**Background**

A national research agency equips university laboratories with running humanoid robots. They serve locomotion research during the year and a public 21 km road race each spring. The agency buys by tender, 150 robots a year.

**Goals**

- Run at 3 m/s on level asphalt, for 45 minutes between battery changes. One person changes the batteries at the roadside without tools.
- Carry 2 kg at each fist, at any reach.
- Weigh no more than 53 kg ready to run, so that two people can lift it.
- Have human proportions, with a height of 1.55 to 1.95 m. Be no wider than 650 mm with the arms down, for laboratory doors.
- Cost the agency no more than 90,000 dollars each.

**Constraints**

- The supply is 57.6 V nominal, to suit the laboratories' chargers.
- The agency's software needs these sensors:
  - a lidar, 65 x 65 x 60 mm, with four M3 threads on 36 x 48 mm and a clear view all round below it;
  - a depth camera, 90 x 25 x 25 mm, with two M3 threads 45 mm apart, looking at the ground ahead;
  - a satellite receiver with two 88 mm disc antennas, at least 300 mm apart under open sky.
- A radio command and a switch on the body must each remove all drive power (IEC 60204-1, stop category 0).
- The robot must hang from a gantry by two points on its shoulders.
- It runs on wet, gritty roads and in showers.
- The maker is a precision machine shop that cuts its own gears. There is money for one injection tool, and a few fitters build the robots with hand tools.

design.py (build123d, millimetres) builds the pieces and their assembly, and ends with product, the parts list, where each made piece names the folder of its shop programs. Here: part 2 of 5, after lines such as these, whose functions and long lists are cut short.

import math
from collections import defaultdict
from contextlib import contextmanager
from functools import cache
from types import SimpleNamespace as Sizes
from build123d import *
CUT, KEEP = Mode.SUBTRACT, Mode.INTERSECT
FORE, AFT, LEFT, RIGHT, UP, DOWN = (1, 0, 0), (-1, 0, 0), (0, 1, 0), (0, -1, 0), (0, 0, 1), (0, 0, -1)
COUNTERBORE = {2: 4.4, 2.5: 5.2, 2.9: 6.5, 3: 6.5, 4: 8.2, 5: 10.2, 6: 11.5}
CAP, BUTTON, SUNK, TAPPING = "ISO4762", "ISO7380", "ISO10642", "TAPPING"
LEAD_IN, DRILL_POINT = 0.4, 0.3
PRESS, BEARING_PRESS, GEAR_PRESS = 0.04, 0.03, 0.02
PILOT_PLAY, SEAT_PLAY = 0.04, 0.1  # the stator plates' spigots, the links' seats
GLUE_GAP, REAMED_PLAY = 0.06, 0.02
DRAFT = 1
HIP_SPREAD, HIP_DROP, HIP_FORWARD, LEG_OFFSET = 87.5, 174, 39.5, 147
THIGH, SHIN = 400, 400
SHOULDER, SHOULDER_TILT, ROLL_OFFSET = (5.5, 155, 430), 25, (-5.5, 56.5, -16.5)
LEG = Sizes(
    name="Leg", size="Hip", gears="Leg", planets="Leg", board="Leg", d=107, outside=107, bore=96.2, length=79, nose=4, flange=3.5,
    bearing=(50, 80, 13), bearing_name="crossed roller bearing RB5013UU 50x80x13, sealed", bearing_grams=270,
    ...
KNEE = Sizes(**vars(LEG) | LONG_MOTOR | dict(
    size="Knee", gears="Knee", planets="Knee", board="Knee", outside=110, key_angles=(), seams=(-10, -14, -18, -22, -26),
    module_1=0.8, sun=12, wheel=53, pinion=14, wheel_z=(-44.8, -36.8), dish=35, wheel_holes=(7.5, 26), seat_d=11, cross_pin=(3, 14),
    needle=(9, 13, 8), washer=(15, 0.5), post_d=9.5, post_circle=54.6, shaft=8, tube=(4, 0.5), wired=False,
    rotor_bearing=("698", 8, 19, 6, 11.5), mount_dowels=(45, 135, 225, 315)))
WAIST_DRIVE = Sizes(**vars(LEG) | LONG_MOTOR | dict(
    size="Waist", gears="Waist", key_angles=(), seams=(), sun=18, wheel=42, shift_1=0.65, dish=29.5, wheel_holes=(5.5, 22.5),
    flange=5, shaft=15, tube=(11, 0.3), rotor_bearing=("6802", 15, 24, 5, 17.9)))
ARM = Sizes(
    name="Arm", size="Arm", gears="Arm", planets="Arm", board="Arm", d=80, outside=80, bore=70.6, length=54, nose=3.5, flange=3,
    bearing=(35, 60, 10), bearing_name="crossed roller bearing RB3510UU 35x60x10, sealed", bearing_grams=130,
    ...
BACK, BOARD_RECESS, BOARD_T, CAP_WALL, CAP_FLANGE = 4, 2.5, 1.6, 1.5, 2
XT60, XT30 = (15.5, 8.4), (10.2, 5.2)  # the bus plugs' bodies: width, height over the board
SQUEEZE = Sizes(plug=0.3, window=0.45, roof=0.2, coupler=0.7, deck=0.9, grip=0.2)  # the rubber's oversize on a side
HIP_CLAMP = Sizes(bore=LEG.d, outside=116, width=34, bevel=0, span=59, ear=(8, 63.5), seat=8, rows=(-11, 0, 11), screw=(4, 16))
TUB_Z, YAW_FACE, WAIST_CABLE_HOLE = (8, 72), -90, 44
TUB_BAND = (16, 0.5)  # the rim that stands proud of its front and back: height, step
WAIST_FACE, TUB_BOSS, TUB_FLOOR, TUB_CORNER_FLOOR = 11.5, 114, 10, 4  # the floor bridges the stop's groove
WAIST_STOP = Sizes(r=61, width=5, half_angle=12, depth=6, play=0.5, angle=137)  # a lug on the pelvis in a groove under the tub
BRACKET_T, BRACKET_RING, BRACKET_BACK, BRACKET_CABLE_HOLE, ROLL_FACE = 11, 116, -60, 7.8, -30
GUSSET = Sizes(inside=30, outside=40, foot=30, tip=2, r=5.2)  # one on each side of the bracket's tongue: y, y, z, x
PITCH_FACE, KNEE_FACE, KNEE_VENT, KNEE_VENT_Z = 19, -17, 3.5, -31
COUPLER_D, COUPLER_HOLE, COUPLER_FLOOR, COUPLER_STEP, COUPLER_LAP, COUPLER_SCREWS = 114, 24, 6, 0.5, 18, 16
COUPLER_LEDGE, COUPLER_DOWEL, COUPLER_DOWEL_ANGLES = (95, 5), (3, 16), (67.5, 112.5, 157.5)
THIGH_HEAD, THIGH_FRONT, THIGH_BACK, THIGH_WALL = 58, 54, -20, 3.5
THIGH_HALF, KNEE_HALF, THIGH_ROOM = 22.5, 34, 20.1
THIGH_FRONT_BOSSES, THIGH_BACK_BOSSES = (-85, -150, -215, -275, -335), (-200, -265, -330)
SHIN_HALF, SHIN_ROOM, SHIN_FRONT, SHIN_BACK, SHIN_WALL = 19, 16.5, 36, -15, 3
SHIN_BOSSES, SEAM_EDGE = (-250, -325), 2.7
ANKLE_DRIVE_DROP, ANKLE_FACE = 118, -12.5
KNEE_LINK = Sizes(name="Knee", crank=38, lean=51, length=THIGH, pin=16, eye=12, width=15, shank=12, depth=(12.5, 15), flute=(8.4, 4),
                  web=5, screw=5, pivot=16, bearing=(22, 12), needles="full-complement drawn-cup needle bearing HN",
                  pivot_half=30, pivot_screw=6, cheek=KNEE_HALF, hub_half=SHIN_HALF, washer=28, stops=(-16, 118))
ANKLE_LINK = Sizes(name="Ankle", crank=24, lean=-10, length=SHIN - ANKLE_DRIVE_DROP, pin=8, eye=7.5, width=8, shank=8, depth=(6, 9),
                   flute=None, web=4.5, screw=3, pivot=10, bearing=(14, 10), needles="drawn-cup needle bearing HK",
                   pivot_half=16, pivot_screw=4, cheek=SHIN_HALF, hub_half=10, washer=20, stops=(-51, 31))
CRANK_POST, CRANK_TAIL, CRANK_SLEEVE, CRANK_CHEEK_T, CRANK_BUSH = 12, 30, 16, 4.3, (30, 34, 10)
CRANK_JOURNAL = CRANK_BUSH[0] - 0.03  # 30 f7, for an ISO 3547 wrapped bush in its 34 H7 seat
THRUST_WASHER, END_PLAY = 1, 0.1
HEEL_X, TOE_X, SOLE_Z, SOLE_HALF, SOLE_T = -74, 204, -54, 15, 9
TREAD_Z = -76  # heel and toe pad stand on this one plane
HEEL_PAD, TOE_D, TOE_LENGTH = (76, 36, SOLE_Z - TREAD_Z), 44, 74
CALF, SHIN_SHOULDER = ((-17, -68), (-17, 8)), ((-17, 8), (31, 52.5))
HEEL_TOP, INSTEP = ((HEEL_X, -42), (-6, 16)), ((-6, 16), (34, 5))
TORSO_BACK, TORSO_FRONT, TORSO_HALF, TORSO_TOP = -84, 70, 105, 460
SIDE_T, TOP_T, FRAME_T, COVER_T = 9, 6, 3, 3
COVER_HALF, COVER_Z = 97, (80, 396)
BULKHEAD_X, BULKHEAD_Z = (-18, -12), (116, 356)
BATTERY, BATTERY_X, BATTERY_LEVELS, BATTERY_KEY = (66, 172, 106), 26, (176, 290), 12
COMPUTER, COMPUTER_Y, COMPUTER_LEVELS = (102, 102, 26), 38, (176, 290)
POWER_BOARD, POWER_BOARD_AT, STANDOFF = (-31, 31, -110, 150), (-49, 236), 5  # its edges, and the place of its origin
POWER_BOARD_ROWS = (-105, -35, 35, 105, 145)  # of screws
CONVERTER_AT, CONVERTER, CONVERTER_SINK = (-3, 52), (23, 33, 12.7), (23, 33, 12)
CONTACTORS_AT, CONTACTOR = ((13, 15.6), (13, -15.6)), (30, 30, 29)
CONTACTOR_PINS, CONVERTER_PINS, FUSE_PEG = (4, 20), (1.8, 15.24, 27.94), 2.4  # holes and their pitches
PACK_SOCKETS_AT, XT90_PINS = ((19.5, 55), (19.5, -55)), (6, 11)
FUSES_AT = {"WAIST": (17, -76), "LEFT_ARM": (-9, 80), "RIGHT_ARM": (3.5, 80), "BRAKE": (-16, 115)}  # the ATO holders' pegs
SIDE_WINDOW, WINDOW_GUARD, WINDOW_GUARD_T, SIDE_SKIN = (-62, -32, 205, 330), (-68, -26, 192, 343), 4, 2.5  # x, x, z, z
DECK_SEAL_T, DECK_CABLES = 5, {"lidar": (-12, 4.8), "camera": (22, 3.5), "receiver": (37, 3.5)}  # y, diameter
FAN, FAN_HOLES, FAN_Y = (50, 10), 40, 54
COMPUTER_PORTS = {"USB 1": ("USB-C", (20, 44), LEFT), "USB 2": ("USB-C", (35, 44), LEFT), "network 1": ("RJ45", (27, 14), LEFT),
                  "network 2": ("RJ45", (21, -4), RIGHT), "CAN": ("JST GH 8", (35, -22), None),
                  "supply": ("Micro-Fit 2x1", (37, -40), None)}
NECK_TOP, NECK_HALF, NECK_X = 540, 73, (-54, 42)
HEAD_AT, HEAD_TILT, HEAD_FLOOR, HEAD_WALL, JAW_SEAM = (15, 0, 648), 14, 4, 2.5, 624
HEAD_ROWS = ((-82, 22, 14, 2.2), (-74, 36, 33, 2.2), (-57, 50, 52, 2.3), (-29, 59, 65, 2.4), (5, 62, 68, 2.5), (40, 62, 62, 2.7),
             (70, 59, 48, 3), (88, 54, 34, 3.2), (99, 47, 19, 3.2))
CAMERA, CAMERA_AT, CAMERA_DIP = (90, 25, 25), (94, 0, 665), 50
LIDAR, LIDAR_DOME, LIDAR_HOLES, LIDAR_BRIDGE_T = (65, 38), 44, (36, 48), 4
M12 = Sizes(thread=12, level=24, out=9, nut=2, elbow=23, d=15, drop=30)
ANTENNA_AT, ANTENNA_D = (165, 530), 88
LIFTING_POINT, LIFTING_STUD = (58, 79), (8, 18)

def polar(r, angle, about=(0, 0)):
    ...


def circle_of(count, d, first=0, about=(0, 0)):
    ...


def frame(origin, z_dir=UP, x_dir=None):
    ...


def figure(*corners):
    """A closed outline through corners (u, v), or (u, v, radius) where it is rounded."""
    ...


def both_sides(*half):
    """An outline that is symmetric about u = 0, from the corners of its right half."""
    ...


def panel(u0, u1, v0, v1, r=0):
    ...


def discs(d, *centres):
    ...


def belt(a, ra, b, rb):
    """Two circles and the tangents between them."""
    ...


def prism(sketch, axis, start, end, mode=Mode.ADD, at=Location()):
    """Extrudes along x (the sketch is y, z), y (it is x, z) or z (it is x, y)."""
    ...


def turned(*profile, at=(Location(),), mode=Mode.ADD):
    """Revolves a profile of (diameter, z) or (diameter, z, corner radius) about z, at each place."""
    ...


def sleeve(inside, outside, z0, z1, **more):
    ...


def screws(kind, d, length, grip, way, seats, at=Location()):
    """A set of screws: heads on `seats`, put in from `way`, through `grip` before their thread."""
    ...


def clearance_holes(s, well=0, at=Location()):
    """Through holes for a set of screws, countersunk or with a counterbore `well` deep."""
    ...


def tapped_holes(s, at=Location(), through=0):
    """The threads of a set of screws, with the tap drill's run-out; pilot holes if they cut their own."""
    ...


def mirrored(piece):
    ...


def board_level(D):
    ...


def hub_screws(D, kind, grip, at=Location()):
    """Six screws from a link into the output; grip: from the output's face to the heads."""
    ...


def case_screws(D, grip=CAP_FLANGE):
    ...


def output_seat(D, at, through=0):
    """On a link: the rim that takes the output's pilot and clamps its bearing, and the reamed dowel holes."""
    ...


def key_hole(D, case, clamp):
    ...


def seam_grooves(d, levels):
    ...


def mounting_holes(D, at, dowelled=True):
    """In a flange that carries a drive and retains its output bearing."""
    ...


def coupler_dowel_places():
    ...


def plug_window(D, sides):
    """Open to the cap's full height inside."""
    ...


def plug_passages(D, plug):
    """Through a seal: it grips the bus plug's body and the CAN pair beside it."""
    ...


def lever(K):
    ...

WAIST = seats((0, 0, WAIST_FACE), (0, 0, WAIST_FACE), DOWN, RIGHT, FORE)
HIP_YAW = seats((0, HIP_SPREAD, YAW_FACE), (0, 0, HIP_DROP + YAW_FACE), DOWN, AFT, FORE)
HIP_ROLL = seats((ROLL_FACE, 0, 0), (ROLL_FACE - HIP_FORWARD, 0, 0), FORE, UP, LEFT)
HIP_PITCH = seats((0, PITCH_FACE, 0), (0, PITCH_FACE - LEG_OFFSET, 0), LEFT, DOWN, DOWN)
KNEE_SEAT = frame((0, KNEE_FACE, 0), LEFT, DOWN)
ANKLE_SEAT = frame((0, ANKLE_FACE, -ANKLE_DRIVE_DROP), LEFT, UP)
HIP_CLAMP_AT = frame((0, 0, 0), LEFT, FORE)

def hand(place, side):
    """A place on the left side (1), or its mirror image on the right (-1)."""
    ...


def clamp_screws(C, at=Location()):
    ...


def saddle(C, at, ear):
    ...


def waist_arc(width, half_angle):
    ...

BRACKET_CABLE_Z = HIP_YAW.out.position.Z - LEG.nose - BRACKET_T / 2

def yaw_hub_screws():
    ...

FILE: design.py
def make_hip_bracket():
    """The tongue under the yaw output and its two gussets form a channel, which runs out on the roll drive's ring."""
    top, face, r, G = HIP_YAW.out.position.Z - LEG.nose, ROLL_FACE + LEG.flange, BRACKET_RING / 2, GUSSET
    under, hub = top - BRACKET_T, LEG.hub_d / 2
    with BuildPart() as channel:
        prism(panel(-G.inside, G.inside, -hub, under), "x", face, 2 * hub)
        fillet(channel.edges(), G.r)
    with BuildPart() as bracket:
        prism(figure((ROLL_FACE, 0), (face, 0), (face, G.foot, G.r), (G.tip, under, G.r), (hub, under), (hub, top), (ROLL_FACE, top)),
              "y", -G.outside, G.outside)
        plan = [(ROLL_FACE, G.outside), (G.tip, G.outside), polar(hub, 42)]
        prism(discs(LEG.hub_d) + figure(*[(x, -y) for x, y in plan], *reversed(plan)), "z", 0, top, KEEP)
        add(channel.part, mode=CUT)
        prism(discs(BRACKET_RING), "x", BRACKET_BACK, face)
        prism(both_sides(polar(r, 14), (G.outside, top)), "x", BRACKET_BACK, face)
        prism(discs(LEG.d + SEAT_PLAY), "x", BRACKET_BACK, ROLL_FACE, CUT)
        mounting_holes(LEG, HIP_ROLL.case)
        output_seat(LEG, HIP_YAW.out)
        clearance_holes(yaw_hub_screws())
        prism(discs(LEG.mouth[0]), "z", under + 1.5, top, CUT)
        prism(discs(BRACKET_CABLE_HOLE, (0, BRACKET_CABLE_Z)), "x", BRACKET_BACK, 0, CUT)  # cable way
        for s in (1, -1):
            pocket = figure((s * 7, 59, 4.2), (s * 46, 39, 4.2), (s * 37, top - 4, 4.2), (s * 7, top - 4, 4.2))
            prism(pocket, "x", BRACKET_BACK, ROLL_FACE - 8, CUT)
    return bracket.part


def roll_hub_screws():
    return hub_screws(LEG, CAP, 6, HIP_ROLL.out)


def make_hip_saddle():
    back, w, hub = HIP_ROLL.out.position.X + LEG.nose, HIP_CLAMP.width / 2, LEG.hub_d / 2
    with BuildPart() as piece:
        saddle(HIP_CLAMP, HIP_CLAMP_AT, 13)
        prism(figure((back, -hub), polar(HIP_CLAMP.outside / 2, -125), polar(HIP_CLAMP.outside / 2, 125), (back, hub)), "y", -w, w)
        prism(discs(LEG.hub_d), "x", back, back + 8)
        prism(discs(LEG.d), "y", -hub, hub, CUT)
        output_seat(LEG, HIP_ROLL.out)
        clearance_holes(roll_hub_screws(), well=14)
        tapped_holes(clamp_screws(HIP_CLAMP, HIP_CLAMP_AT))
        key_hole(LEG, HIP_PITCH.case, HIP_CLAMP_AT)
        prism(belt((0, 0), 4.5, (-9, 0), 4.5), "x", back, -40, CUT)
        prism(panel(-hub - 1, 0, -3.6, 3.6), "x", back + 3, -40, CUT)  # cable way
    return piece.part


KNEE_IN_COUPLER = Pos(0, 0, LEG_OFFSET + KNEE_FACE - PITCH_FACE)


def coupler_screws():
    ways = [(*p, 0) for p in circle_of(COUPLER_SCREWS, 2, 180 / COUPLER_SCREWS)]
    r, z = COUPLER_D / 2 - 0.3, COUPLER_LAP / 2 - KNEE.length
    return screws(SUNK, 4, 8, r - KNEE.d / 2, ways, [(r * x, r * y, z) for x, y, _ in ways])


def coupler_window(more=0):
    """For the ankle's plugs, in the knee drive's frame."""
    half, rear = more - KNEE.window[0], board_level(KNEE)
    return panel(-half, half, rear - 9.5 - more, rear + 3.2 + more, 3.2 + more)


def make_coupler():
    """Joins the pitch output to the back of the knee drive, and covers that drive's board."""
    knee, floor, bore, (inside, thick) = KNEE_IN_COUPLER, LEG.nose + COUPLER_FLOOR, KNEE.d + PILOT_PLAY, COUPLER_LEDGE
    end, ledge = knee.position.Z - KNEE.length + COUPLER_LAP, knee.position.Z + board_level(KNEE)
    with BuildPart() as coupler:
        turned((COUPLER_HOLE, LEG.nose), (106, LEG.nose), (COUPLER_D, floor + 1), (COUPLER_D, end), (bore + 2 * LEAD_IN, end),
               (bore, end - LEAD_IN), (bore, ledge), (inside, ledge), (inside, ledge - thick), (bore, ledge - thick),
               (bore, floor + COUPLER_STEP), (inside, floor + COUPLER_STEP), (inside, floor), (COUPLER_HOLE, floor))
        output_seat(LEG, Location(), through=COUPLER_FLOOR)
        clearance_holes(hub_screws(LEG, SUNK, COUPLER_FLOOR))
        clearance_holes(coupler_screws(), at=knee)
        prism(discs(COUPLER_DOWEL[0] + REAMED_PLAY, *coupler_dowel_places()), "z", ledge - thick, ledge, CUT)
        head = COUNTERBORE[KNEE.case_screw] / 2
        for start, screw in zip(circle_of(4, inside - 10, 45), circle_of(4, KNEE.case_circle, 45)):  # room for the case screws' heads
            prism(belt(start, head, screw, head), "z", ledge - thick - 1, end, CUT)
        prism(coupler_window(), "x", inside / 2 - 4, COUPLER_D, CUT, knee)
    return coupler.part


def make_coupler_seal():
    """Shuts the coupler's window round the ankle's plug"""
    rear = board_level(KNEE)
    with BuildPart() as seal:
        turned((KNEE.d - 7, rear - 12), (COUPLER_D, rear - 12), (COUPLER_D, rear + BACK), (KNEE.d, rear + BACK), (KNEE.d, rear),
               (KNEE.d - 7, rear))
        prism(coupler_window(SQUEEZE.coupler), "x", 0, COUPLER_D, KEEP)
        plug_passages(KNEE, XT30)
    return seal.part


# ================================================================ thigh
def bosses(x, inward, levels):
    """Corners that lead a pocket's wall round the screw bosses at these levels."""
    way = 1 if levels[-1] > levels[0] else -1
    return [c for z in levels for c in ((x, z - 11 * way, 6), (x + inward, z, 6), (x, z + 11 * way, 6))]


def stop_wedge(K, rear, front, x0, x1):
    """Corners of the stop over a pivot, from x0 to x1: the next link's rear and front edges land on it at the ends of the travel."""
    lines = []
    for edge, angle in zip((front, rear), K.stops):
        a, b = (Vector(p).rotate(Axis.Z, -angle) for p in edge)
        slope = (b.Y - a.Y) / (b.X - a.X)
        lines.append((slope, a.Y - slope * a.X))
    tip = (lines[1][1] - lines[0][1]) / (lines[0][0] - lines[1][0])
    return [(x, max(slope * x + z for slope, z in lines) - THIGH) for x in (x0, tip, x1)]


def thigh_screws():
    places = [(THIGH_FRONT - SEAM_EDGE, z) for z in THIGH_FRONT_BOSSES] + [(THIGH_BACK + SEAM_EDGE, z) for z in THIGH_BACK_BOSSES]
    return screws(CAP, 3, 12, 5, RIGHT, [(x, -5, z) for x, z in places + [(-35, -62)]])


def thigh_head_screws():
    return screws(CAP, 3, 12, 5, LEFT, [(x, 5, z) for x, z in (polar(THIGH_HEAD - SEAM_EDGE, a) for a in (35, 100, 165))])


def pivot_screws(K, z):
    length = 3 * K.pivot_screw - 2
    return screws(BUTTON, K.pivot_screw, length, K.cheek - K.pivot_half, [RIGHT, LEFT], [(0, -K.cheek, z), (0, K.cheek, z)])


def side_edges(part, y):
    """The edges between a link's rim and its two flanks."""
    rim = [f for f in part.faces() if abs(f.normal_at().Y) < 1e-3]
    return [e for f in rim for e in f.edges() if abs(e.center().Y) > y]


@cache
def thigh_shell():
    front, back, wall = THIGH_FRONT, THIGH_BACK, THIGH_WALL
    with BuildPart() as thigh:
        with BuildSketch() as side_view:
            Circle(THIGH_HEAD)
            add(figure(polar(THIGH_HEAD, -4), (front, -59.2, 200), (front, -THIGH - 8, 14), (back, -THIGH - 26, 19), (back, -118.4, 260),
                       polar(THIGH_HEAD, 199.3)))
        prism(side_view.sketch, "y", -KNEE_HALF, KNEE_HALF)
        prism(both_sides((THIGH_HALF, 70), (THIGH_HALF, -268, 90), (KNEE_HALF, -335, 90), (KNEE_HALF, -440)), "x", -70, 70, KEEP)
        fillet(side_edges(thigh.part, THIGH_HALF - 1), 4)
        room = figure(*bosses(front - wall, -5, THIGH_FRONT_BOSSES), (front - wall, 4 - THIGH), (70, 4 - THIGH), (70, -450), (-40, -450),
                      *stop_wedge(KNEE_LINK, CALF, SHIN_SHOULDER, -40, 2), (back + wall, 50 - THIGH, 6),
                      *bosses(back + wall, 5, THIGH_BACK_BOSSES[::-1]), (back + wall, -96, 100), polar(front - wall, 202), (front - wall, 0))
        prism(room + discs(2 * (front - wall)), "y", -THIGH_ROOM, THIGH_ROOM, CUT)
        prism(panel(5, 46, 18 - THIGH, -336, 8.2), "y", 3.5 - KNEE_HALF, KNEE_HALF - 3.5, CUT)
        prism(discs(KNEE_LINK.pivot, (0, -THIGH)), "y", -KNEE_LINK.pivot_half, KNEE_LINK.pivot_half, CUT)
        clearance_holes(pivot_screws(KNEE_LINK, -THIGH))
    return thigh.part


def thigh_cover_screws():
    return screws(CAP, 3, 8, 3, RIGHT, [(15, -THIGH_HALF - 3, z) for z in (-76, -152)])


THIGH_CABLE_HOLES = ((0, -118), (16, -348))


@cache
def make_inner_thigh():
    with BuildPart() as half:
        add(thigh_shell())
        split(bisect_by=Plane.XZ, keep=Keep.TOP)
        pocket = figure((THIGH_FRONT - THIGH_WALL, -64, 5), (THIGH_FRONT - THIGH_WALL, -96), (-16.7, -96), (-29.3, -64, 5))
        flange = (discs(104) + figure((52, 0), (52, -73), (-26.5, -73), (-48, -19))) - pocket
        prism(flange, "y", -THIGH_ROOM, KNEE_FACE + KNEE.flange)
        prism(discs(KNEE.outside + SEAT_PLAY), "y", -KNEE_HALF, KNEE_FACE, CUT)
        mounting_holes(KNEE, KNEE_SEAT)
        clearance_holes(thigh_screws(), well=30)
        tapped_holes(thigh_head_screws())
        prism(discs(7, *[(p.position.X, p.position.Z) for p in thigh_cover_screws().at]), "y", -THIGH_ROOM, 2.6 - THIGH_ROOM)
        tapped_holes(thigh_cover_screws(), through=6)
        prism(discs(10, *THIGH_CABLE_HOLES), "y", -KNEE_HALF, -THIGH_ROOM, CUT)
    return half.part


@cache
def make_outer_thigh():
    with BuildPart() as half:
        add(thigh_shell())
        split(bisect_by=Plane.XZ, keep=Keep.BOTTOM)
        prism(discs(CRANK_BUSH[1] + 8), "y", THIGH_HALF - CRANK_BUSH[2], THIGH_ROOM)
        prism(discs(CRANK_BUSH[1]), "y", 0, THIGH_HALF, CUT)
        tapped_holes(thigh_screws())
        turned((0, 0), (4, 0), (4, -1), (0, -1 - 4 * DRILL_POINT), mode=CUT,
               at=[frame((THIGH_FRONT, 14, z), FORE) for z in THIGH_FRONT_BOSSES])
        clearance_holes(thigh_head_screws(), well=30)
    return half.part


@cache
def make_thigh_cover():
    """The vented lid over the ankle cable's way into the thigh."""
    face = -THIGH_HALF
    with BuildPart() as cover:
        prism(figure((-16, -66, 6), (-10, -162, 12), (40, -162, 12), (46, -66, 6)), "y", face - 17, face)
        chamfer(cover.faces().sort_by(Axis.Y)[0].edges(), 3)
        prism(figure((-13, -69, 3), (-7, -159, 9), (37, -159, 9), (43, -69, 3)), "y", face - 14.5, face, CUT)
        prism(discs(11, *[(p.position.X, p.position.Z) for p in thigh_cover_screws().at]), "y", face - 15, face)
        clearance_holes(thigh_cover_screws(), well=20)
        for x in range(3, 28, 6):
            prism(panel(x - 1.2, x + 1.2, -132, -94, 1), "y", face - 18, face - 12, CUT)
        prism(panel(-5, 5, face - 12, face + 5, 4), "z", -72, -60, CUT)
    return cover.part


def make_hip_guard_rim():
    with BuildPart() as rim:
        prism(figure((72, -30), (72, 48, 30), (0, 84, 30), (-78, 44, 30), (-66, -42), polar(THIGH_HEAD, 199), polar(THIGH_HEAD, -4)),
              "z", 0, 24)
        prism(discs(2 * THIGH_HEAD), "z", 0, 24, CUT)
    return rim.part


def make_hip_guard():
    with BuildPart() as guard:
        prism(both_sides((22, -78, 10), (52, -20, 14), (46, 30, 14), (20, 54, 10)), "z", 0, 15)
    return guard.part


# ================================================================ cranks, rods and pins
CRANK_POSTS = ((KNEE_LINK.crank, 0), (-CRANK_TAIL, 0))
CRANK_CHEEK_Z = KNEE.nose + KNEE_LINK.web + CRANK_SLEEVE


def crank_screws(K):
    """On washers: they clamp the knee crank's cheek, and retain the ankle's rod."""
    if K is KNEE_LINK:
        return screws(BUTTON, K.screw, 10, 1.2, UP, [(*p, CRANK_CHEEK_Z + CRANK_CHEEK_T + 1) for p in CRANK_POSTS])
    return screws(BUTTON, K.screw, 8, 1, UP, [(K.crank, 0, ARM.nose + K.web + K.width + 1.6)])


def make_knee_crank():
    """In the frame of its drive's output; the rod runs on a hardened, ground sleeve over the front post."""
    K, D = KNEE_LINK, KNEE
    top = D.nose + K.web
    with BuildPart() as crank:
        for post in CRANK_POSTS:
            prism(belt((0, 0), D.hub_d / 2, post, K.eye), "z", D.nose, top)
        prism(discs(CRANK_POST - REAMED_PLAY, *CRANK_POSTS), "z", top, CRANK_CHEEK_Z + CRANK_CHEEK_T - 0.2)
        output_seat(D, Location(), through=K.web)
        clearance_holes(hub_screws(D, SUNK, K.web))
        tapped_holes(crank_screws(K))
        prism(discs(D.mouth[0]), "z", D.nose, top, CUT)
    return crank.part


def make_crank_cheek(grinding_stock=0):
    journal, top, end = CRANK_BUSH[0], CRANK_CHEEK_Z + CRANK_CHEEK_T, THIGH_HALF - KNEE_FACE - 0.5
    with BuildPart() as cheek:
        for post in CRANK_POSTS:
            prism(belt((0, 0), journal / 2 + 4, post, KNEE_LINK.eye), "z", CRANK_CHEEK_Z, top)
        prism(discs(CRANK_JOURNAL + grinding_stock), "z", top, end)
        prism(discs(journal - 6), "z", top, end, CUT)
        prism(discs(CRANK_POST, *CRANK_POSTS), "z", CRANK_CHEEK_Z, top, CUT)
    return cheek.part


def make_ankle_crank():
    """In the frame of its drive's output; the rod runs on the milled pin."""
    K, D = ANKLE_LINK, ARM
    top = D.nose + K.web
    with BuildPart() as crank:
        prism(belt((0, 0), D.hub_d / 2, (K.crank, 0), K.eye), "z", D.nose, top)
        prism(discs(K.pin + 3, (K.crank, 0)), "z", top, top + 0.3)
        prism(discs(K.pin - 0.04, (K.crank, 0)), "z", top, crank_screws(K).at[0].position.Z - 1)
        output_seat(D, Location(), through=K.web)
        clearance_holes(hub_screws(D, SUNK, K.web))
        tapped_holes(crank_screws(K))
        prism(discs(D.mouth[0]), "z", D.nose, top, CUT)
    return crank.part


def make_rod(K):
    end, middle = (depth / 2 for depth in K.depth)
    edge = [(0, end), *[(K.length / 2, middle)] * (middle > end), (K.length, end)]
    with BuildPart() as rod:
        with BuildSketch() as outline:
            with Locations((0, 0), (K.length, 0)):
                Circle(K.eye)
            add(figure(*[(x, -y) for x, y in edge], *reversed(edge)))
            fillet([v for v in outline.vertices() if abs(abs(v.Y) - end) < 0.1], 10)
        extrude(amount=K.width / 2, both=True)
        prism(discs(K.pin + 2, (0, 0), (K.length, 0)), "z", -K.width, K.width, CUT)
        for s in (1, -1) if K.flute else ():
            width, depth = K.flute
            prism(panel(K.eye + 1, K.length - K.eye - 1, -K.eye, K.eye), "z", s * K.shank / 2, s * K.width, CUT)
            prism(belt((30, 0), width / 2, (K.length - 30, 0), width / 2), "z", s * (K.shank / 2 - depth), s * K.width, CUT)
    return rod.part


def make_pivot_pin(K):
    h, c = K.pivot_half, LEAD_IN
    with BuildPart() as pin:
        turned((0, -h), (K.pivot - 2 * c, -h), (K.pivot, c - h), (K.pivot, h - c), (K.pivot - 2 * c, h), (0, h))
        tapped_holes(pivot_screws(K, 0), at=Rot(90, 0, 0))
    return pin.part


# ================================================================ shin and foot
def shin_screws():
    edges = [(x, z) for x in (SHIN_FRONT - SEAM_EDGE, SHIN_BACK + SEAM_EDGE) for z in SHIN_BOSSES]
    return screws(CAP, 3, 12, 5, RIGHT, [(x, -5, z) for x, z in edges + [(34, -22), (-8, -42), (35, -72), (35, -172)]])


def crank_cover_screws():
    seats = [(x, SHIN_HALF + 2, z) for x, z in circle_of(3, 72, 60, (0, -ANKLE_DRIVE_DROP))]
    return screws(CAP, 3, 8, 2, LEFT, seats)


@cache
def shin_shell():
    front, back, wall, drive = SHIN_FRONT, SHIN_BACK, SHIN_WALL, (0, -ANKLE_DRIVE_DROP)
    fork = ANKLE_LINK.hub_half + THRUST_WASHER + END_PLAY
    with BuildPart() as shin:
        prism(figure((*CALF[1], 17), (*SHIN_SHOULDER[1], 12), (44, -4, 40), (44, -150, 150), (front, -215, 150),
                     (front, -SHIN - 6, 10), (back, -SHIN - 17, 13), (back, -178, 60), (-47, -134, 40), (-44, -92, 30), (*CALF[0], 25)),
              "y", -SHIN_HALF, SHIN_HALF)
        fillet(side_edges(shin.part, SHIN_HALF - 1), 3)
        slot = KNEE_LINK.width / 2 + 0.5
        prism(figure((-40, -14), (12, -14, 6), (24, 10, 6), (60, 10), (60, 60), (-40, 60)), "y", -slot, slot, CUT)
        prism(discs(79, drive), "y", ANKLE_FACE + ARM.flange, SHIN_HALF - 7, CUT)
        prism(panel(-10, 30.5, -200, -ANKLE_DRIVE_DROP), "y", ANKLE_FACE + ARM.flange, SHIN_HALF - 7, CUT)
        prism(panel(2, 27, -70, -26, 6), "y", -SHIN_ROOM, SHIN_ROOM, CUT)
        prism(figure((30.5, -165, 6), (30.5, -205, 20), (front - wall, -222, 20), *bosses(front - wall, -4, SHIN_BOSSES),
                     (front - wall, 28 - SHIN, 6), (back + wall, 28 - SHIN, 6), *bosses(back + wall, 4, SHIN_BOSSES[::-1]),
                     (back + wall, -222, 20), (-10, -205, 20), (-10, -165, 6)), "y", -SHIN_ROOM, SHIN_ROOM, CUT)
        prism(figure((-30, -SHIN - 30), *stop_wedge(ANKLE_LINK, HEEL_TOP, INSTEP, -30, 11), (11, 46 - SHIN), (50, 46 - SHIN),
                     (50, -SHIN - 30)), "y", -fork, fork, CUT)
        prism(discs(KNEE_LINK.bearing[0] - BEARING_PRESS), "y", -SHIN_HALF, SHIN_HALF, CUT)
        prism(discs(KNEE_LINK.pin, lever(KNEE_LINK)), "y", -KNEE_LINK.pin - 0.2, KNEE_LINK.pin + 0.2, CUT)
        prism(discs(ANKLE_LINK.pivot, (0, -SHIN)), "y", -ANKLE_LINK.pivot_half, ANKLE_LINK.pivot_half, CUT)
        clearance_holes(pivot_screws(ANKLE_LINK, -SHIN))
    return shin.part


@cache
def make_inner_shin():
    with BuildPart() as half:
        add(shin_shell())
        split(bisect_by=Plane.XZ, keep=Keep.TOP)
        prism(discs(ARM.d + SEAT_PLAY), "z", -10, 0, CUT, ANKLE_SEAT)
        mounting_holes(ARM, ANKLE_SEAT)
        clearance_holes(shin_screws(), well=20)
    return half.part


@cache
def make_outer_shin():
    with BuildPart() as half:
        add(shin_shell())
        split(bisect_by=Plane.XZ, keep=Keep.BOTTOM)
        prism(discs(60, (0, -ANKLE_DRIVE_DROP)), "y", 0, SHIN_HALF, CUT)
        tapped_holes(shin_screws())
        tapped_holes(crank_cover_screws(), through=7)
    return half.part


CRANK_COVER_AT, CRANK_COVER_SEAM = frame((0, SHIN_HALF, -ANKLE_DRIVE_DROP), LEFT, FORE), (65, (18,))


def make_crank_cover():
    with BuildPart() as cover:
        turned((62, 0), (79, 0), (79, 2), (65, 2), (65, 26, 4), (0, 26), (0, 24.5), (62, 24.5, 2.5))
        seam_grooves(*CRANK_COVER_SEAM)
        clearance_holes(crank_cover_screws(), at=CRANK_COVER_AT.inverse())
    return cover.part


def make_ankle_cooler(side=1):
    """The ankle drive's cap: finned, with a tail down the shin and a block toward the front."""
    rear, inside = board_level(ARM), ARM.cap_d - 2 * CAP_WALL
    end = rear - ARM.cap_h - 1.5
    with BuildPart() as cooler:
        prism(figure((42, 42, 37), (42, -42, 40), (-30, -42, 40), (-78, -24, 4), (-78, 8, 4), (-42, 12, 8), (-22, 44, 6), (-16, 52, 3),
                     (2, 52, 3), (2, 42, 2.5)), "z", end, rear)
        prism(discs(inside), "z", rear - ARM.cap_h + CAP_WALL, rear, CUT)
        sleeve(ARM.d + 0.2, 83.6, rear, rear + 26)
        plug_window(ARM, sorted(side * y for y in ARM.window))
        grip = panel(ARM.cap_d / 2 - 1, 50, -ARM.window[1] + 0.5, ARM.window[1] - 0.5, 2.2)
        prism(grip, "z", end, rear, CUT)  # to grip the plug
        for y in range(-32, 33, 8):
            prism(panel(-90, 50, y - 2.4, y + 2.4), "z", end, end + 1.5, CUT)
        clearance_holes(case_screws(ARM), well=20)
    return cooler.part if side > 0 else mirrored(cooler.part)

def make_foot():
    K, deck = ANKLE_LINK, SOLE_Z + SOLE_T
    with BuildPart() as foot:
        prism(panel(HEEL_X, TOE_X, -SOLE_HALF, SOLE_HALF), "z", SOLE_Z, deck)
        prism(figure((HEEL_X, SOLE_Z), HEEL_TOP[0], (*INSTEP[0], 14), (*INSTEP[1], 20), (112, deck + 4, 120), (TOE_X, deck + 2),
                     (TOE_X, SOLE_Z)),
              "y", -K.hub_half, K.hub_half)
        for side in (1, -1):
            prism(figure((-58, deck + 4, 4.2), (-14, -12, 5), (36, -17, 5), (92, deck + 4, 4.2)), "y", side * 3, side * K.hub_half, CUT)
        prism(figure((-52, deck + 6, 4.2), (-13, -14, 4.2), (-13, deck + 6, 4.2)), "y", -K.hub_half, K.hub_half, CUT)
        prism(discs(5, (TOE_X - 50, 0)), "z", SOLE_Z, 0, CUT)
        for x, z in ((8.5, -13.5), (7, 5.5), (-24, 8.8)):
            prism(panel(x, 42, -K.width / 2 - 0.5, K.width / 2 + 0.5, 4.2), "z", z, 20, CUT)
        prism(discs(K.bearing[0] - BEARING_PRESS), "y", -SOLE_HALF, SOLE_HALF, CUT)
        prism(discs(K.pin - BEARING_PRESS, lever(K)), "y", -SOLE_HALF, SOLE_HALF, CUT)
    return foot.part


def make_heel_pad():
    length, width, height = HEEL_PAD
    with BuildPart() as pad:
        with BuildSketch():
            RectangleRounded(length, width, 9)
        extrude(amount=-height, taper=3)
        fillet(pad.faces().sort_by(Axis.Z)[0].edges(), 2.5)
        for x in range(-24, 25, 12):
            prism(panel(x - 1.5, x + 1.5, -width, width), "z", -height, 3 - height, CUT)
        for x in range(-24, 25, 16):
            prism(panel(x - 5, x + 5, -10, 10, 3), "z", 9 - height, 0, CUT)  # cushion cells
    return pad.part


def make_toe_pad():
    """Along z, which points forward; x is up."""
    sole = SOLE_Z - TREAD_Z - TOE_D / 2
    with BuildPart() as pad:
        turned((0, -TOE_LENGTH), (TOE_D - 8, -TOE_LENGTH), (TOE_D, -6), (TOE_D, 0), (TOE_D, 9, 3), (0, 9))
        prism(panel(sole + 7, 40, -40, 40), "z", -TOE_LENGTH, 0, CUT)
        prism(panel(sole, 40, -SOLE_HALF, SOLE_HALF), "z", -TOE_LENGTH, 0, CUT)
        prism(discs(16, (5, 0)), "z", 0, 9, CUT)
    return pad.part


# ================================================================ torso
SIDE_IN, DECK, TUB_SCREWS = TORSO_HALF - SIDE_T, TORSO_TOP - TOP_T, (-58, -7, 44)
SIDE_MID, DECK_SLOT = TORSO_HALF - SIDE_T / 2, (-79, -63, -50, 50)
FRONT_FACE, BACK_FACE = frame((TORSO_FRONT, 0, 0), FORE, LEFT), frame((TORSO_BACK, 0, 0), AFT, RIGHT)
POWER_BOARD_PLACE = frame((BULKHEAD_X[0] - STANDOFF, *POWER_BOARD_AT), AFT, RIGHT)
COMPUTER_PLACES = [frame((BULKHEAD_X[0], COMPUTER_Y, z), AFT, RIGHT) for z in COMPUTER_LEVELS]
FAN_PLACES = [BACK_FACE * Pos(-FAN_Y, z, FRAME_T) for z in COMPUTER_LEVELS]
STOP_RECEIVER_AT = FRONT_FACE * Pos(-26, 422, FRAME_T)
ISOLATOR_AT = frame((-66, -TORSO_HALF, 142), RIGHT, UP)
INERTIAL_AT = frame((-45, 0, DECK), DOWN, FORE)
RECEIVER_AT = Pos(8, 0, TORSO_TOP)
WINDOW_GUARD_AT = frame((0, SIDE_SKIN + WINDOW_GUARD_T - TORSO_HALF, 0), RIGHT, FORE)
DECK_CABLE_X = sum(DECK_SLOT[:2]) / 2


def corners(u, v):
    return [(a * u / 2, b * v / 2) for a in (-1, 1) for b in (-1, 1)]


def tub_screws():
    return screws(CAP, 4, 16, 8, DOWN, [(x, SIDE_MID - 0.5, TUB_Z[1] - 8) for x in TUB_SCREWS])


def deck_screws():
    return screws(SUNK, 4, 16, TOP_T, UP, [(x, SIDE_MID - 0.5, TORSO_TOP) for x in (-72, -50, 61)])


def frame_screws(side=(1, -1)):
    return screws(BUTTON, 3, 10, FRAME_T, UP, [(s * SIDE_MID, z, FRAME_T) for s in side for z in (100, 265, 425)])


def cover_screws():
    seats = [(s * (COVER_HALF - 6), z, FRAME_T + COVER_T) for s in (1, -1) for z in (90, 238, 386)]
    return screws(BUTTON, 3, 6, COVER_T, UP, seats)


def bulkhead_screws():
    return screws(SUNK, 3, 16, SIDE_T, LEFT, [(sum(BULKHEAD_X) / 2, TORSO_HALF, z) for z in (126, 233, 346)])


def shoulder_mount_screws():
    return screws(CAP, 4, 16, SIDE_T, RIGHT, [(SHOULDER[0] + x, SIDE_IN, 409 + z) for x, z in corners(78, 68)])


def lug_screws(at, places, lug=3, length=8):
    """M3 screws through the lugs of a bought unit or a board."""
    return screws(CAP, 3, length, lug, UP, [(*p, lug) for p in places], at)


def power_board_holes():
    u = POWER_BOARD[1] - 4.5
    return [(x, y) for x in (-u, u) for y in POWER_BOARD_ROWS]


def power_board_screws():
    return lug_screws(POWER_BOARD_PLACE, power_board_holes(), BOARD_T)


def computer_screws(at=Location()):
    return lug_screws(at, corners(94, 94))


def stop_receiver_screws(at=STOP_RECEIVER_AT):
    return lug_screws(at, [(-31, 0), (31, 0)], length=6)


def isolator_screws(at=ISOLATOR_AT):
    return lug_screws(at, [(-32, 0), (32, 0)])


def window_guard_screws():
    x0, x1, z0, z1 = WINDOW_GUARD
    seats = [(x, z, WINDOW_GUARD_T + SIDE_SKIN) for x in (x0 + 6, x1 - 6) for z in (z0 + 6, z1 - 6)]
    return screws(TAPPING, 2.9, 6.5, SIDE_SKIN, UP, seats)


def inertial_screws(at=INERTIAL_AT):
    return lug_screws(at, [(0, -20), (0, 20)])


def receiver_screws(at=RECEIVER_AT):
    return lug_screws(at, [(0, -51), (0, 51)])


def neck_screws():
    return screws(CAP, 4, 14, TOP_T, DOWN, [(sum(NECK_X) / 2 + x, y, DECK) for x, y in corners(76, 132)])


def antenna_bracket_screws():
    return screws(CAP, 4, 14, TOP_T, DOWN, [(0, y, DECK) for y in (80, 90)])


def make_tub():
    (z0, z1), x0, x1, y, S = TUB_Z, TORSO_BACK - FRAME_T, TORSO_FRONT + FRAME_T, TORSO_HALF, WAIST_STOP
    with BuildPart() as tub:
        for a, b, low in ((x0, x1, z1 - TUB_BAND[0]), (x0 + TUB_BAND[1], x1 - TUB_BAND[1], z0)):
            prism(figure((a, 10 - y), (a + 10, -y), (b - 10, -y), (b, 10 - y), (b, y - 10), (b - 10, y), (a + 10, y), (a, y - 10)),
                  "z", low, z1)
        prism(both_sides((y - 20, z0), (y, z0 + 22), (y, z1)), "x", x0, x1, KEEP)
        prism(panel(x0 + 3, x1 - 3, 11 - y, y - 11, 10.5), "z", z0 + 16, z1, CUT)
        prism(panel(x0 + 3, x1 - 3, 22 - y, y - 22, 10.5), "z", z0 + TUB_FLOOR, z1, CUT)
        for a, b in zip(TUB_SCREWS, TUB_SCREWS[1:]):
            prism(panel(a + 7, b - 7, 3 - y, y - 3, 8.2), "z", z0 + 23, z1, CUT)
        for x, run in ((x0 + 3, 69), (x1 - 3, -55)):
            for s in (1, -1):
                corner = figure((x, s * (y - 22), 10.5), (x + run, s * (y - 22), 10.5), (x, s * (y - 22 - abs(run)), 10.5))
                prism(corner, "z", z0 + TUB_CORNER_FLOOR, z1, CUT)
        prism(discs(TUB_BOSS), "z", WAIST_FACE - WAIST_DRIVE.flange, z0)
        prism(waist_arc(S.width + 2 * S.play, S.half_angle + S.angle), "z", z0, z0 + S.depth, CUT)
        prism(discs(LEG.d + SEAT_PLAY), "z", WAIST_FACE, z1, CUT)
        mounting_holes(WAIST_DRIVE, WAIST.case)
        for side in (1, -1):
            clearance_holes(handed(tub_screws(), side), well=60)
    return tub.part


def handed(s, side):
    return Sizes(**{**vars(s), "at": [hand(p, side) for p in s.at]})


def pack_section(play=0):
    """A pack, or its door: the cut corner lets it in one way up only"""
    u, v, cut = BATTERY[0] / 2 + play, BATTERY[2] / 2 + play, BATTERY_KEY + 0.6 * play
    return figure((-u, -v, 6), (u, -v, 6), (u, v - cut, 6), (u - cut, v, 6), (-u, v, 6))


def make_side_plate(side):
    """The left one has the battery doors, the right one a guarded window and the isolator."""
    inner, outer, w = side * SIDE_IN, side * TORSO_HALF, BATTERY[0]
    with BuildPart() as plate:
        prism(panel(TORSO_BACK, TORSO_FRONT, TUB_Z[1], DECK), "y", inner, outer)
        prism(belt((SHOULDER[0], 399), 41, (SHOULDER[0], 411), 41), "y", inner, outer, CUT)
        prism(panel(SHOULDER[0] - 16, SHOULDER[0] + 16, 440, DECK), "y", inner, outer, CUT)
        pockets = [(-70, -24, 190, 345), (-72, -46, 360, 436), (-60, -20, 412, 436), (-70, 58, 90, 104)]
        if side > 0:
            pockets.append((-70, -24, 112, 182))
            for z in BATTERY_LEVELS:
                prism(pack_section(RACK_PLAY), "y", inner, outer, CUT, Pos(BATTERY_X, 0, z))
        else:
            pockets += [(-59, -24, 112, 182), *[(BATTERY_X - w / 2, BATTERY_X + w / 2, *z) for z in ((110, 127), (139, 227), (239, 327))]]
        for pocket in pockets:
            prism(panel(*pocket, 6), "y", inner, outer - side * SIDE_SKIN, CUT)
        if side < 0:
            prism(panel(*SIDE_WINDOW, 8), "y", inner, outer, CUT)
            clearance_holes(window_guard_screws(), at=WINDOW_GUARD_AT)
            prism(discs(10, (-50, 97)), "y", inner, outer, CUT)
            tapped_holes(isolator_screws(), through=SIDE_T)
        for s in (tub_screws(), deck_screws()):
            tapped_holes(handed(s, side))
        for s in (bulkhead_screws(), shoulder_mount_screws()):
            clearance_holes(handed(s, side))
        clearance_holes(rack_screws(side))
        tapped_holes(frame_screws([side]), FRONT_FACE)
        tapped_holes(frame_screws([-side]), BACK_FACE)
    return plate.part


def make_window_guard():
    """Flat. It lies behind the right flank's window and keeps fingers and rain from the power board"""
    with BuildPart() as guard:
        prism(panel(*WINDOW_GUARD, 5), "z", 0, WINDOW_GUARD_T)
        tapped_holes(window_guard_screws())
    return guard.part


def make_deck_seal():
    """Fills the top plate's slot and grips the head's cables, which go in through slits that its seat squeezes shut"""
    (x0, x1, y0, y1), more = DECK_SLOT, SQUEEZE.deck
    with BuildPart() as seal:
        prism(panel(x0 - more, x1 + more, y0 - more, y1 + more, 6 + more), "z", 0, DECK_SEAL_T)
        for y, d in DECK_CABLES.values():
            prism(discs(d, (DECK_CABLE_X, y)) + panel(x0 - 1, DECK_CABLE_X, y - 0.1, y + 0.1), "z", 0, DECK_SEAL_T, CUT)
    return seal.part


def make_top_plate():
    with BuildPart() as plate:
        prism(panel(TORSO_BACK, TORSO_FRONT, -TORSO_HALF, TORSO_HALF), "z", DECK, TORSO_TOP)
        prism(panel(*DECK_SLOT, 6), "z", DECK, TORSO_TOP, CUT)
        prism(panel(-26, 60, -44, 44, 6), "z", DECK, TORSO_TOP - 2.5, CUT)
        for side in (1, -1):
            clearance_holes(handed(deck_screws(), side))
            clearance_holes(handed(antenna_bracket_screws(), side))
            prism(discs(8.4, (LIFTING_POINT[0], side * LIFTING_POINT[1])), "z", DECK, TORSO_TOP, CUT)
        clearance_holes(neck_screws())
        for s in (receiver_screws(), inertial_screws()):
            tapped_holes(s, through=TOP_T)
    return plate.part


def make_chest_frame():
    """Flat: x across, y up."""
    with BuildPart() as plate:
        prism(panel(-TORSO_HALF, TORSO_HALF, TUB_Z[1] + 0.3, TORSO_TOP, 3), "z", 0, FRAME_T)
        prism(panel(12 - COVER_HALF, COVER_HALF - 12, COVER_Z[0] + 14, COVER_Z[1] - 12, 6), "z", 0, FRAME_T, CUT)
        prism(panel(22, 88, 403, 417, 3), "z", 0, FRAME_T, CUT)
        clearance_holes(frame_screws())
        tapped_holes(cover_screws(), through=FRAME_T)
        tapped_holes(stop_receiver_screws(), FRONT_FACE.inverse(), through=FRAME_T)
    return plate.part


def fan_screws(at=Location()):
    return screws(BUTTON, 3, 10, COVER_T, UP, [(*p, COVER_T) for p in corners(FAN_HOLES, FAN_HOLES)[::3]], at)


def make_vented_cover():
    fans = [fan_screws(Pos(-FAN_Y, z, 0)) for z in COMPUTER_LEVELS]
    with BuildPart() as cover:
        with BuildSketch():
            add(panel(-COVER_HALF, COVER_HALF, *COVER_Z, 6))
            for z0, z1 in ((104, 151), (161, 191), (201, 265), (275, 305), (315, 378)):
                with Locations((0, (z0 + z1) / 2)), GridLocations(9, 1, 18, 1):
                    Rectangle(4.5, z1 - z0, mode=CUT)
        extrude(amount=COVER_T)
        clearance_holes(cover_screws(), at=Pos(0, 0, -FRAME_T))
        for s in fans:
            clearance_holes(s)
    return cover.part


def make_bulkhead():
    (x0, x1), (z0, z1) = BULKHEAD_X, BULKHEAD_Z
    with BuildPart() as plate:
        prism(panel(-SIDE_IN, SIDE_IN, z0, z1), "x", x0, x1)
        posts = [(p.position.Y, p.position.Z) for p in power_board_screws().at]
        for y, z in (post for post in posts if post[1] > z1):  # two fingers carry the board's upper end
            prism(figure((y - 15, z1 - 1), (y - 15, z1), (y - 5, z1, 8.2), (y - 5, z + 5, 4), (y + 5, z + 5, 4), (y + 5, z1, 8.2),
                         (y + 15, z1), (y + 15, z1 - 1)), "x", x0, x1)
        prism(discs(7, *posts), "x", x0 - STANDOFF, x0)
        prism(panel(-14, 14, z0 - 9, z0 + 9, 5), "x", x0, x1, CUT)  # the leg feeds pass here
        for z, place in zip(COMPUTER_LEVELS, COMPUTER_PLACES):
            prism(panel(COMPUTER_Y - 42, COMPUTER_Y + 42, z - 42, z + 42, 8), "x", x0, x1, CUT)
            prism(panel(-67, -31, z - 42, z + 42, 8), "x", x0, x1, CUT)
            prism(panel(-SIDE_IN - 9, -81, z - 14, z + 14, 6), "x", x0, x1, CUT)  # the battery leads pass here
            tapped_holes(computer_screws(place), through=x1 - x0)
        tapped_holes(power_board_screws(), through=x1 - x0 + STANDOFF)
        for side in (1, -1):
            tapped_holes(handed(bulkhead_screws(), side))
    return plate.part


BATTERY_END = TORSO_HALF + 2 - BATTERY[1]
DOCK = Sizes(body=(28, 18, 6), flange=(54, 22, 3), nose=(24, 14, 8), pitch=42, post=5, float=0.6)
RACK_AT, RACK_WALL, RACK_PLAY, RACK_DRAFT = frame((BATTERY_X, 0, sum(BATTERY_LEVELS) / 2), LEFT, UP), 2, 0.3, DRAFT / 2
PACK_PITCH = BATTERY_LEVELS[1] - BATTERY_LEVELS[0]


def rack_size(z, wall=0):
    """Half the length and half the width of the rack, inside or over its wall."""
    more = RACK_PLAY + wall + (z - BATTERY_END) * math.tan(math.radians(RACK_DRAFT))
    return (PACK_PITCH + BATTERY[2]) / 2 + more, BATTERY[0] / 2 + more


def rack_screws(side):
    places = [(-118, 0), (118, 0)] if side > 0 else [(x, y) for x in (-100, 0, 100) for y in (-18, 18)]
    return screws(TAPPING, 2.9, 16, SIDE_T, (0, 0, side), [(*p, side * TORSO_HALF) for p in places], RACK_AT)


def rack_bosses(side):
    return [Pos(*tuple((RACK_AT.inverse() * p).position)[:2]) for p in rack_screws(side).at]


def rack_blank():
    (u, v), end = rack_size(SIDE_IN, RACK_WALL), BATTERY_END - RACK_WALL
    with BuildPart() as blank:
        extrude(Plane.XY.offset(SIDE_IN) * panel(-u, u, -v, v, 9), end - SIDE_IN, taper=RACK_DRAFT)
        for place in rack_bosses(1):
            x = place.position.X
            extrude(Plane.XY.offset(SIDE_IN) * panel(min(1.03 * x, 0), max(1.03 * x, 0), -3.2, 3.2, 3), -9, taper=DRAFT)
        turned((0, -SIDE_IN), (7, -SIDE_IN), (8, end), (0, end), at=rack_bosses(-1))
    return blank.part


def make_battery_rack():
    """One tub for both packs, which lie side by side along x and leave along z"""
    u, v = rack_size(SIDE_IN)
    with BuildPart() as rack:
        add(rack_blank())
        extrude(Plane.XY.offset(SIDE_IN) * panel(-u, u, -v, v, 7), BATTERY_END - SIDE_IN, taper=RACK_DRAFT, mode=CUT)
        gap = (PACK_PITCH - BATTERY[2]) / 2 - RACK_PLAY
        for s in (1, -1):  # the upper pack slides home on two rails, and two ramps hold the lower one down
            rail = panel(gap - 4, gap, *sorted((s * 20, s * (v + 1.6))))
            extrude(Plane.XY.offset(BATTERY_END) * rail, SIDE_IN - BATTERY_END - 6, dir=UP, taper=RACK_DRAFT)
            with BuildSketch(Plane.XY.offset(BATTERY_END)):
                add(panel(-gap, gap, s * 12 - 0.9, s * 12 + 0.9))
            with BuildSketch(Plane.XY.offset(BATTERY_END + 16)):
                add(panel(-0.6, 0.6, s * 12 - 0.6, s * 12 + 0.6))
            loft()
        add(rack_blank(), mode=KEEP)
        for x in (-PACK_PITCH / 2, PACK_PITCH / 2):
            a, b = (size / 2 + DOCK.float for size in DOCK.body[:2])
            prism(panel(x - a, x + a, -b, b), "z", BATTERY_END - 5, 0, CUT)
            prism(discs(DOCK.post + 2 * DOCK.float, (x - DOCK.pitch / 2, 0), (x + DOCK.pitch / 2, 0)), "z", BATTERY_END - 5, 0, CUT)
            prism(both_sides((13, SIDE_IN - 12, 2), (14, SIDE_IN)), "y", -2 * v, 2 * v, CUT, Pos(x, 0, 0))  # room for the latches
        turned((0, -SIDE_IN), (2.3, -SIDE_IN), (2.3, 8 - SIDE_IN), (3.6, 8 - SIDE_IN), (4.4, BATTERY_END), (0, BATTERY_END),
               at=rack_bosses(-1), mode=CUT)
        turned((0, SIDE_IN - 9), (2.3, SIDE_IN - 9), (2.3, SIDE_IN), (0, SIDE_IN), at=rack_bosses(1), mode=CUT)
    return rack.part


def dock_screws():
    return screws(BUTTON, 3, 5, 0.8, DOWN, [(s * DOCK.pitch / 2, 0, -RACK_WALL - 0.9) for s in (1, -1)])


def make_battery_dock():
    """Its flange lies on the rack's floor at z = 0 and takes the push; it floats on two posts, and its tapered nose finds the pack."""
    with BuildPart() as dock:
        for (u, v, height), start, taper in ((DOCK.body, -DOCK.body[2], 0), (DOCK.flange, 0, 0), (DOCK.nose, DOCK.flange[2], 10)):
            extrude(Plane.XY.offset(start) * panel(-u / 2, u / 2, -v / 2, v / 2, 2), height, dir=UP, taper=taper)
        sleeve(0, DOCK.post, -RACK_WALL - 0.9, -dock_screws().grip, at=dock_screws().at)
        tapped_holes(dock_screws(), through=6)
    return dock.part


def make_battery():
    """From its inner end along y, with two latch barbs and a grip."""
    w, length, _ = BATTERY
    with BuildPart() as pack:
        prism(pack_section(), "y", 0, length)
        for (v, u, _), play, depth in ((DOCK.flange, 1, DOCK.flange[2]), (DOCK.nose, 0.1, DOCK.flange[2] + DOCK.nose[2])):
            prism(panel(-u / 2 - play, u / 2 + play, -v / 2 - play, v / 2 + play, 2), "y", 0, depth, CUT)
        catch = SIDE_IN - 0.2 - BATTERY_END
        prism(both_sides((w / 2, catch - 9), (w / 2 + 1.1, catch - 1), (w / 2 + 1.1, catch)), "z", -11, 11)
        prism(panel(-20, 20, -38, -8, 5), "y", length - 10, length, CUT)
        prism(discs(14, (0, 26)), "y", length - 1, length, CUT)
    return pack.part


def make_box(u, v, height, lugs=None, plate=None, r=3):
    """A bought unit: a case on a mounting plate."""
    with BuildPart() as unit:
        prism(panel(-u / 2, u / 2, -v / 2, v / 2, r), "z", 0, height)
        if lugs:
            prism(panel(-plate[0] / 2, plate[0] / 2, -plate[1] / 2, plate[1] / 2, 2), "z", 0, lugs.grip)
            clearance_holes(lugs)
    return unit.part


def make_satellite_receiver():
    with BuildPart() as receiver:
        add(make_box(76, 92, 52, receiver_screws(Location()), (76, 110)))
        prism(panel(-18, 38, 10, 44, 2), "x", 37, 38, CUT)
        prism(panel(14, 30, 18, 36, 1), "x", 36, 38, CUT)
    return receiver.part


def make_stop_receiver():
    with BuildPart() as receiver:
        add(make_box(52, 40, 24, stop_receiver_screws(Location()), (72, 46)))
        prism(panel(-16, 16, 0, 14, 1), "z", 22.5, 24, CUT)
    return receiver.part


def make_computer():
    u, v, height = COMPUTER
    with BuildPart() as computer:
        add(make_box(u - 16, v, height, computer_screws(), (u, v)))
        for x in range(-38, 8, 6):
            prism(panel(x, x + 3.5, -v, v), "z", height - 9, height, CUT)
        for plug, (x, y), _ in COMPUTER_PORTS.values():
            half = 7 if plug == "RJ45" else 3
            prism(panel(x - 5.5, x + 5.5, y - half, y + half, 1), "z", height, height + 1)
    return computer.part


def make_fan():
    size, depth = FAN
    with BuildPart() as fan:
        prism(panel(-size / 2, size / 2, -size / 2, size / 2, 4), "z", -depth, 0)
        sleeve(22, size - 3, -depth, 0, mode=CUT)
        for a in range(0, 360, 60):
            prism(figure((9, -3), (size / 2 - 1, -2), (size / 2 - 3, 10), (9, 3)), "z", 3 - depth, -3, at=Rot(0, 0, a))
        prism(discs(3, *corners(FAN_HOLES, FAN_HOLES)), "z", -depth, 0, CUT)
    return fan.part


def make_converter_sink():
    u, v, height = CONVERTER_SINK
    with BuildPart() as sink:
        prism(panel(-u / 2, u / 2, 0, height), "y", -v / 2, v / 2)
        for k in range(-2, 3):
            prism(panel(4.4 * k - 1.6, 4.4 * k + 1.6, 2, height), "y", -v, v, CUT)
    return sink.part


def make_power_board():
    with BuildPart() as board:
        prism(panel(*POWER_BOARD), "z", 0, BOARD_T)
        prism(discs(3.2, *power_board_holes()), "z", 0, BOARD_T, CUT)
        prism(discs(FUSE_PEG, *FUSES_AT.values()), "z", 0, BOARD_T, CUT)
        prism(discs(XT90_PINS[0], *[(x + s * XT90_PINS[1] / 2, y) for x, y in PACK_SOCKETS_AT for s in (1, -1)]), "z", 0, BOARD_T, CUT)
        prism(discs(CONVERTER_PINS[0], *corners(*CONVERTER_PINS[1:])[1::2]), "z", 0, BOARD_T, CUT, Pos(CONVERTER_AT))
        d, pitch = CONTACTOR_PINS
        prism(discs(d, *[(x, y + s * pitch / 2) for x, y in CONTACTORS_AT for s in (1, -1)]), "z", 0, BOARD_T, CUT)
    return board.part


CHEST_GUARD_AT, CHEST_GUARD, CHEST_R, BIB = Pos(TORSO_FRONT + FRAME_T + COVER_T, 0, 132), (168, 52, 228), 130, (156, 168, 0.5)


def make_chest_guard():
    width, depth, height = CHEST_GUARD
    with BuildPart() as guard:
        prism(discs(2 * CHEST_R, (depth - CHEST_R, 0)) & panel(0, depth + 1, -width / 2, width / 2), "z", 0, height)
    return guard.part


def make_bib():
    width, height, t = BIB
    half = math.degrees(width / 2 / CHEST_R)
    with BuildPart() as bib:
        prism((discs(2 * (CHEST_R + t)) - discs(2 * CHEST_R)) & figure((0, 0), polar(300, -half), polar(300, half)), "z", 0, height)
    return bib.part


def make_lock_nut():
    with BuildPart() as nut:
        with BuildSketch():
            RegularPolygon(6.5, 6, major_radius=False)
        extrude(amount=6.8)
        turned((0, 6.8), (12.2, 6.8), (10.4, 9.2), (0, 9.2))
        prism(discs(LIFTING_STUD[0]), "z", 0, 10, CUT)
    return nut.part


def make_lifting_point():
    d, length = LIFTING_STUD
    with BuildPart() as knob:
        turned((0, -length), (d - 1.6, -length), (d, 0.8 - length), (d, 0), (19, 0), (19, 12), (32, 15), (32, 28, 8),
               (0, 28))
    return knob.part


def antenna_screws():
    return screws(CAP, 3, 12, 6, DOWN, [(0, ANTENNA_AT[0] + y, ANTENNA_AT[1] - 6) for y in (-2, 16)])


def make_antenna_bracket():
    y, z = ANTENNA_AT
    with BuildPart() as bracket:
        prism(figure((75, TORSO_TOP), (103, TORSO_TOP), (112, 496, 12), (152, z - 6, 12), (y + 24, z - 6), (y + 24, z), (75, z, 6)),
              "x", -10, 10)
        for window in (panel(81, 101, 478, 497, 4.2), panel(81, 101, 503, z - 6, 4.2),
                       figure((107, z - 6, 4.2), (107, 499, 4.2), (143, z - 6, 4.2))):
            prism(window, "x", -10, 10, CUT)
        tapped_holes(antenna_bracket_screws())
        clearance_holes(antenna_screws())
    return bracket.part


def make_antenna():
    with BuildPart() as antenna:
        turned((0, 0), (ANTENNA_D, 0), (ANTENNA_D, 7, 3), (ANTENNA_D - 16, 9), (ANTENNA_D - 20, 24, 7), (0, 26))
        seam_grooves(ANTENNA_D, (2.5,))
        prism(discs(7, *circle_of(4, ANTENNA_D - 6, 45)), "z", 5, 12, CUT)
        tapped_holes(antenna_screws(), Pos(0, -ANTENNA_AT[0], -ANTENNA_AT[1]), through=8)
    return antenna.part


# ================================================================ head
HEAD_FRAME = Pos(HEAD_AT) * Rot(0, -HEAD_TILT, 0)
CAMERA_FRAME = frame(CAMERA_AT, (polar(1, CAMERA_DIP)[0], 0, -polar(1, CAMERA_DIP)[1]), LEFT)
LIDAR_FRAME = HEAD_FRAME * Pos(-5, 0, HEAD_FLOOR)
LIDAR_SOCKET, LIDAR_CABLE_END = frame((-LIDAR[0] / 2, 0, M12.level), AFT, DOWN), (-LIDAR[0] / 2 - M12.elbow, 0, M12.level - M12.drop)


def chin_screws():
    return screws(TAPPING, 2.9, 16, 6, DOWN, [(x, y, NECK_TOP - 6) for x, y in ((14, 0), (36, -13), (36, 13))])


def head_cap_screws():
    return screws(TAPPING, 2.9, 13, HEAD_FLOOR, DOWN, [(x, s * y, 0) for x, y in ((-64, 31), (-12, 49)) for s in (1, -1)])


def lidar_screws(at=LIDAR_FRAME):
    """The Mid-360's four M3 holes, 36 by 48 and 5 deep, in the base opposite its dome."""
    return screws(BUTTON, 3, 8, LIDAR_BRIDGE_T, UP, [(*p, LIDAR[1] + LIDAR_BRIDGE_T) for p in corners(*LIDAR_HOLES)], at)


def lidar_bridge_screws(at=LIDAR_FRAME):
    return screws(TAPPING, 2.9, 13, HEAD_FLOOR, DOWN, [(*p, -HEAD_FLOOR) for p in corners(14, 75)], at)


def camera_screws(at=CAMERA_FRAME):
    """The depth camera's two M3 holes, 45 apart, which take 3 mm of screw at most."""
    return screws(CAP, 3, 8, 5, DOWN, [(x, 0, -CAMERA[2] - 5) for x in (-22.5, 22.5)], at)


@cache
def skull(wall=0):
    """The crown, or with a wall the room in it: arches of varying fullness on a flat floor."""
    sections = []
    for x, half, height, n in HEAD_ROWS[1:-1] if wall else HEAD_ROWS:
        inset = wall * (1 + abs(x) / 130)
        arch = [(math.copysign(abs(c) ** (2 / n), c) * (half - inset), abs(s) ** (2 / n) * (height - inset + wall) - wall)
                for c, s in (polar(1, a) for a in (0, 10, 28, 48, 70, 90, 110, 132, 152, 170, 180))]
        with BuildSketch(Plane.YZ.offset(x)) as section:
            with BuildLine():
                Spline(*arch, tangents=((0, 1), (0, -1)))
                Line(arch[-1], arch[0])
            make_face()
        sections.append(section.sketch)
    with BuildPart() as crown:
        loft(sections)
    return crown.part


def camera_pocket(at):
    (width, height, depth), r = CAMERA, CAMERA[1] / 2 + 0.4
    prism(belt(((height - width) / 2, 0), r, ((width - height) / 2, 0), r), "z", -depth, 20, CUT, at)


def make_head_cap():
    with BuildPart() as room:
        add(skull(HEAD_WALL))
        prism(discs(9, *[tuple(p.position)[:2] for p in head_cap_screws().at]), "z", -10, 80, CUT)
    with BuildPart() as cap:
        add(skull())
        split(bisect_by=Plane.XY.offset(HEAD_FLOOR))
        add(room.part, mode=CUT)
        camera_pocket(HEAD_FRAME.inverse() * CAMERA_FRAME)
        tapped_holes(head_cap_screws())
    return cap.part
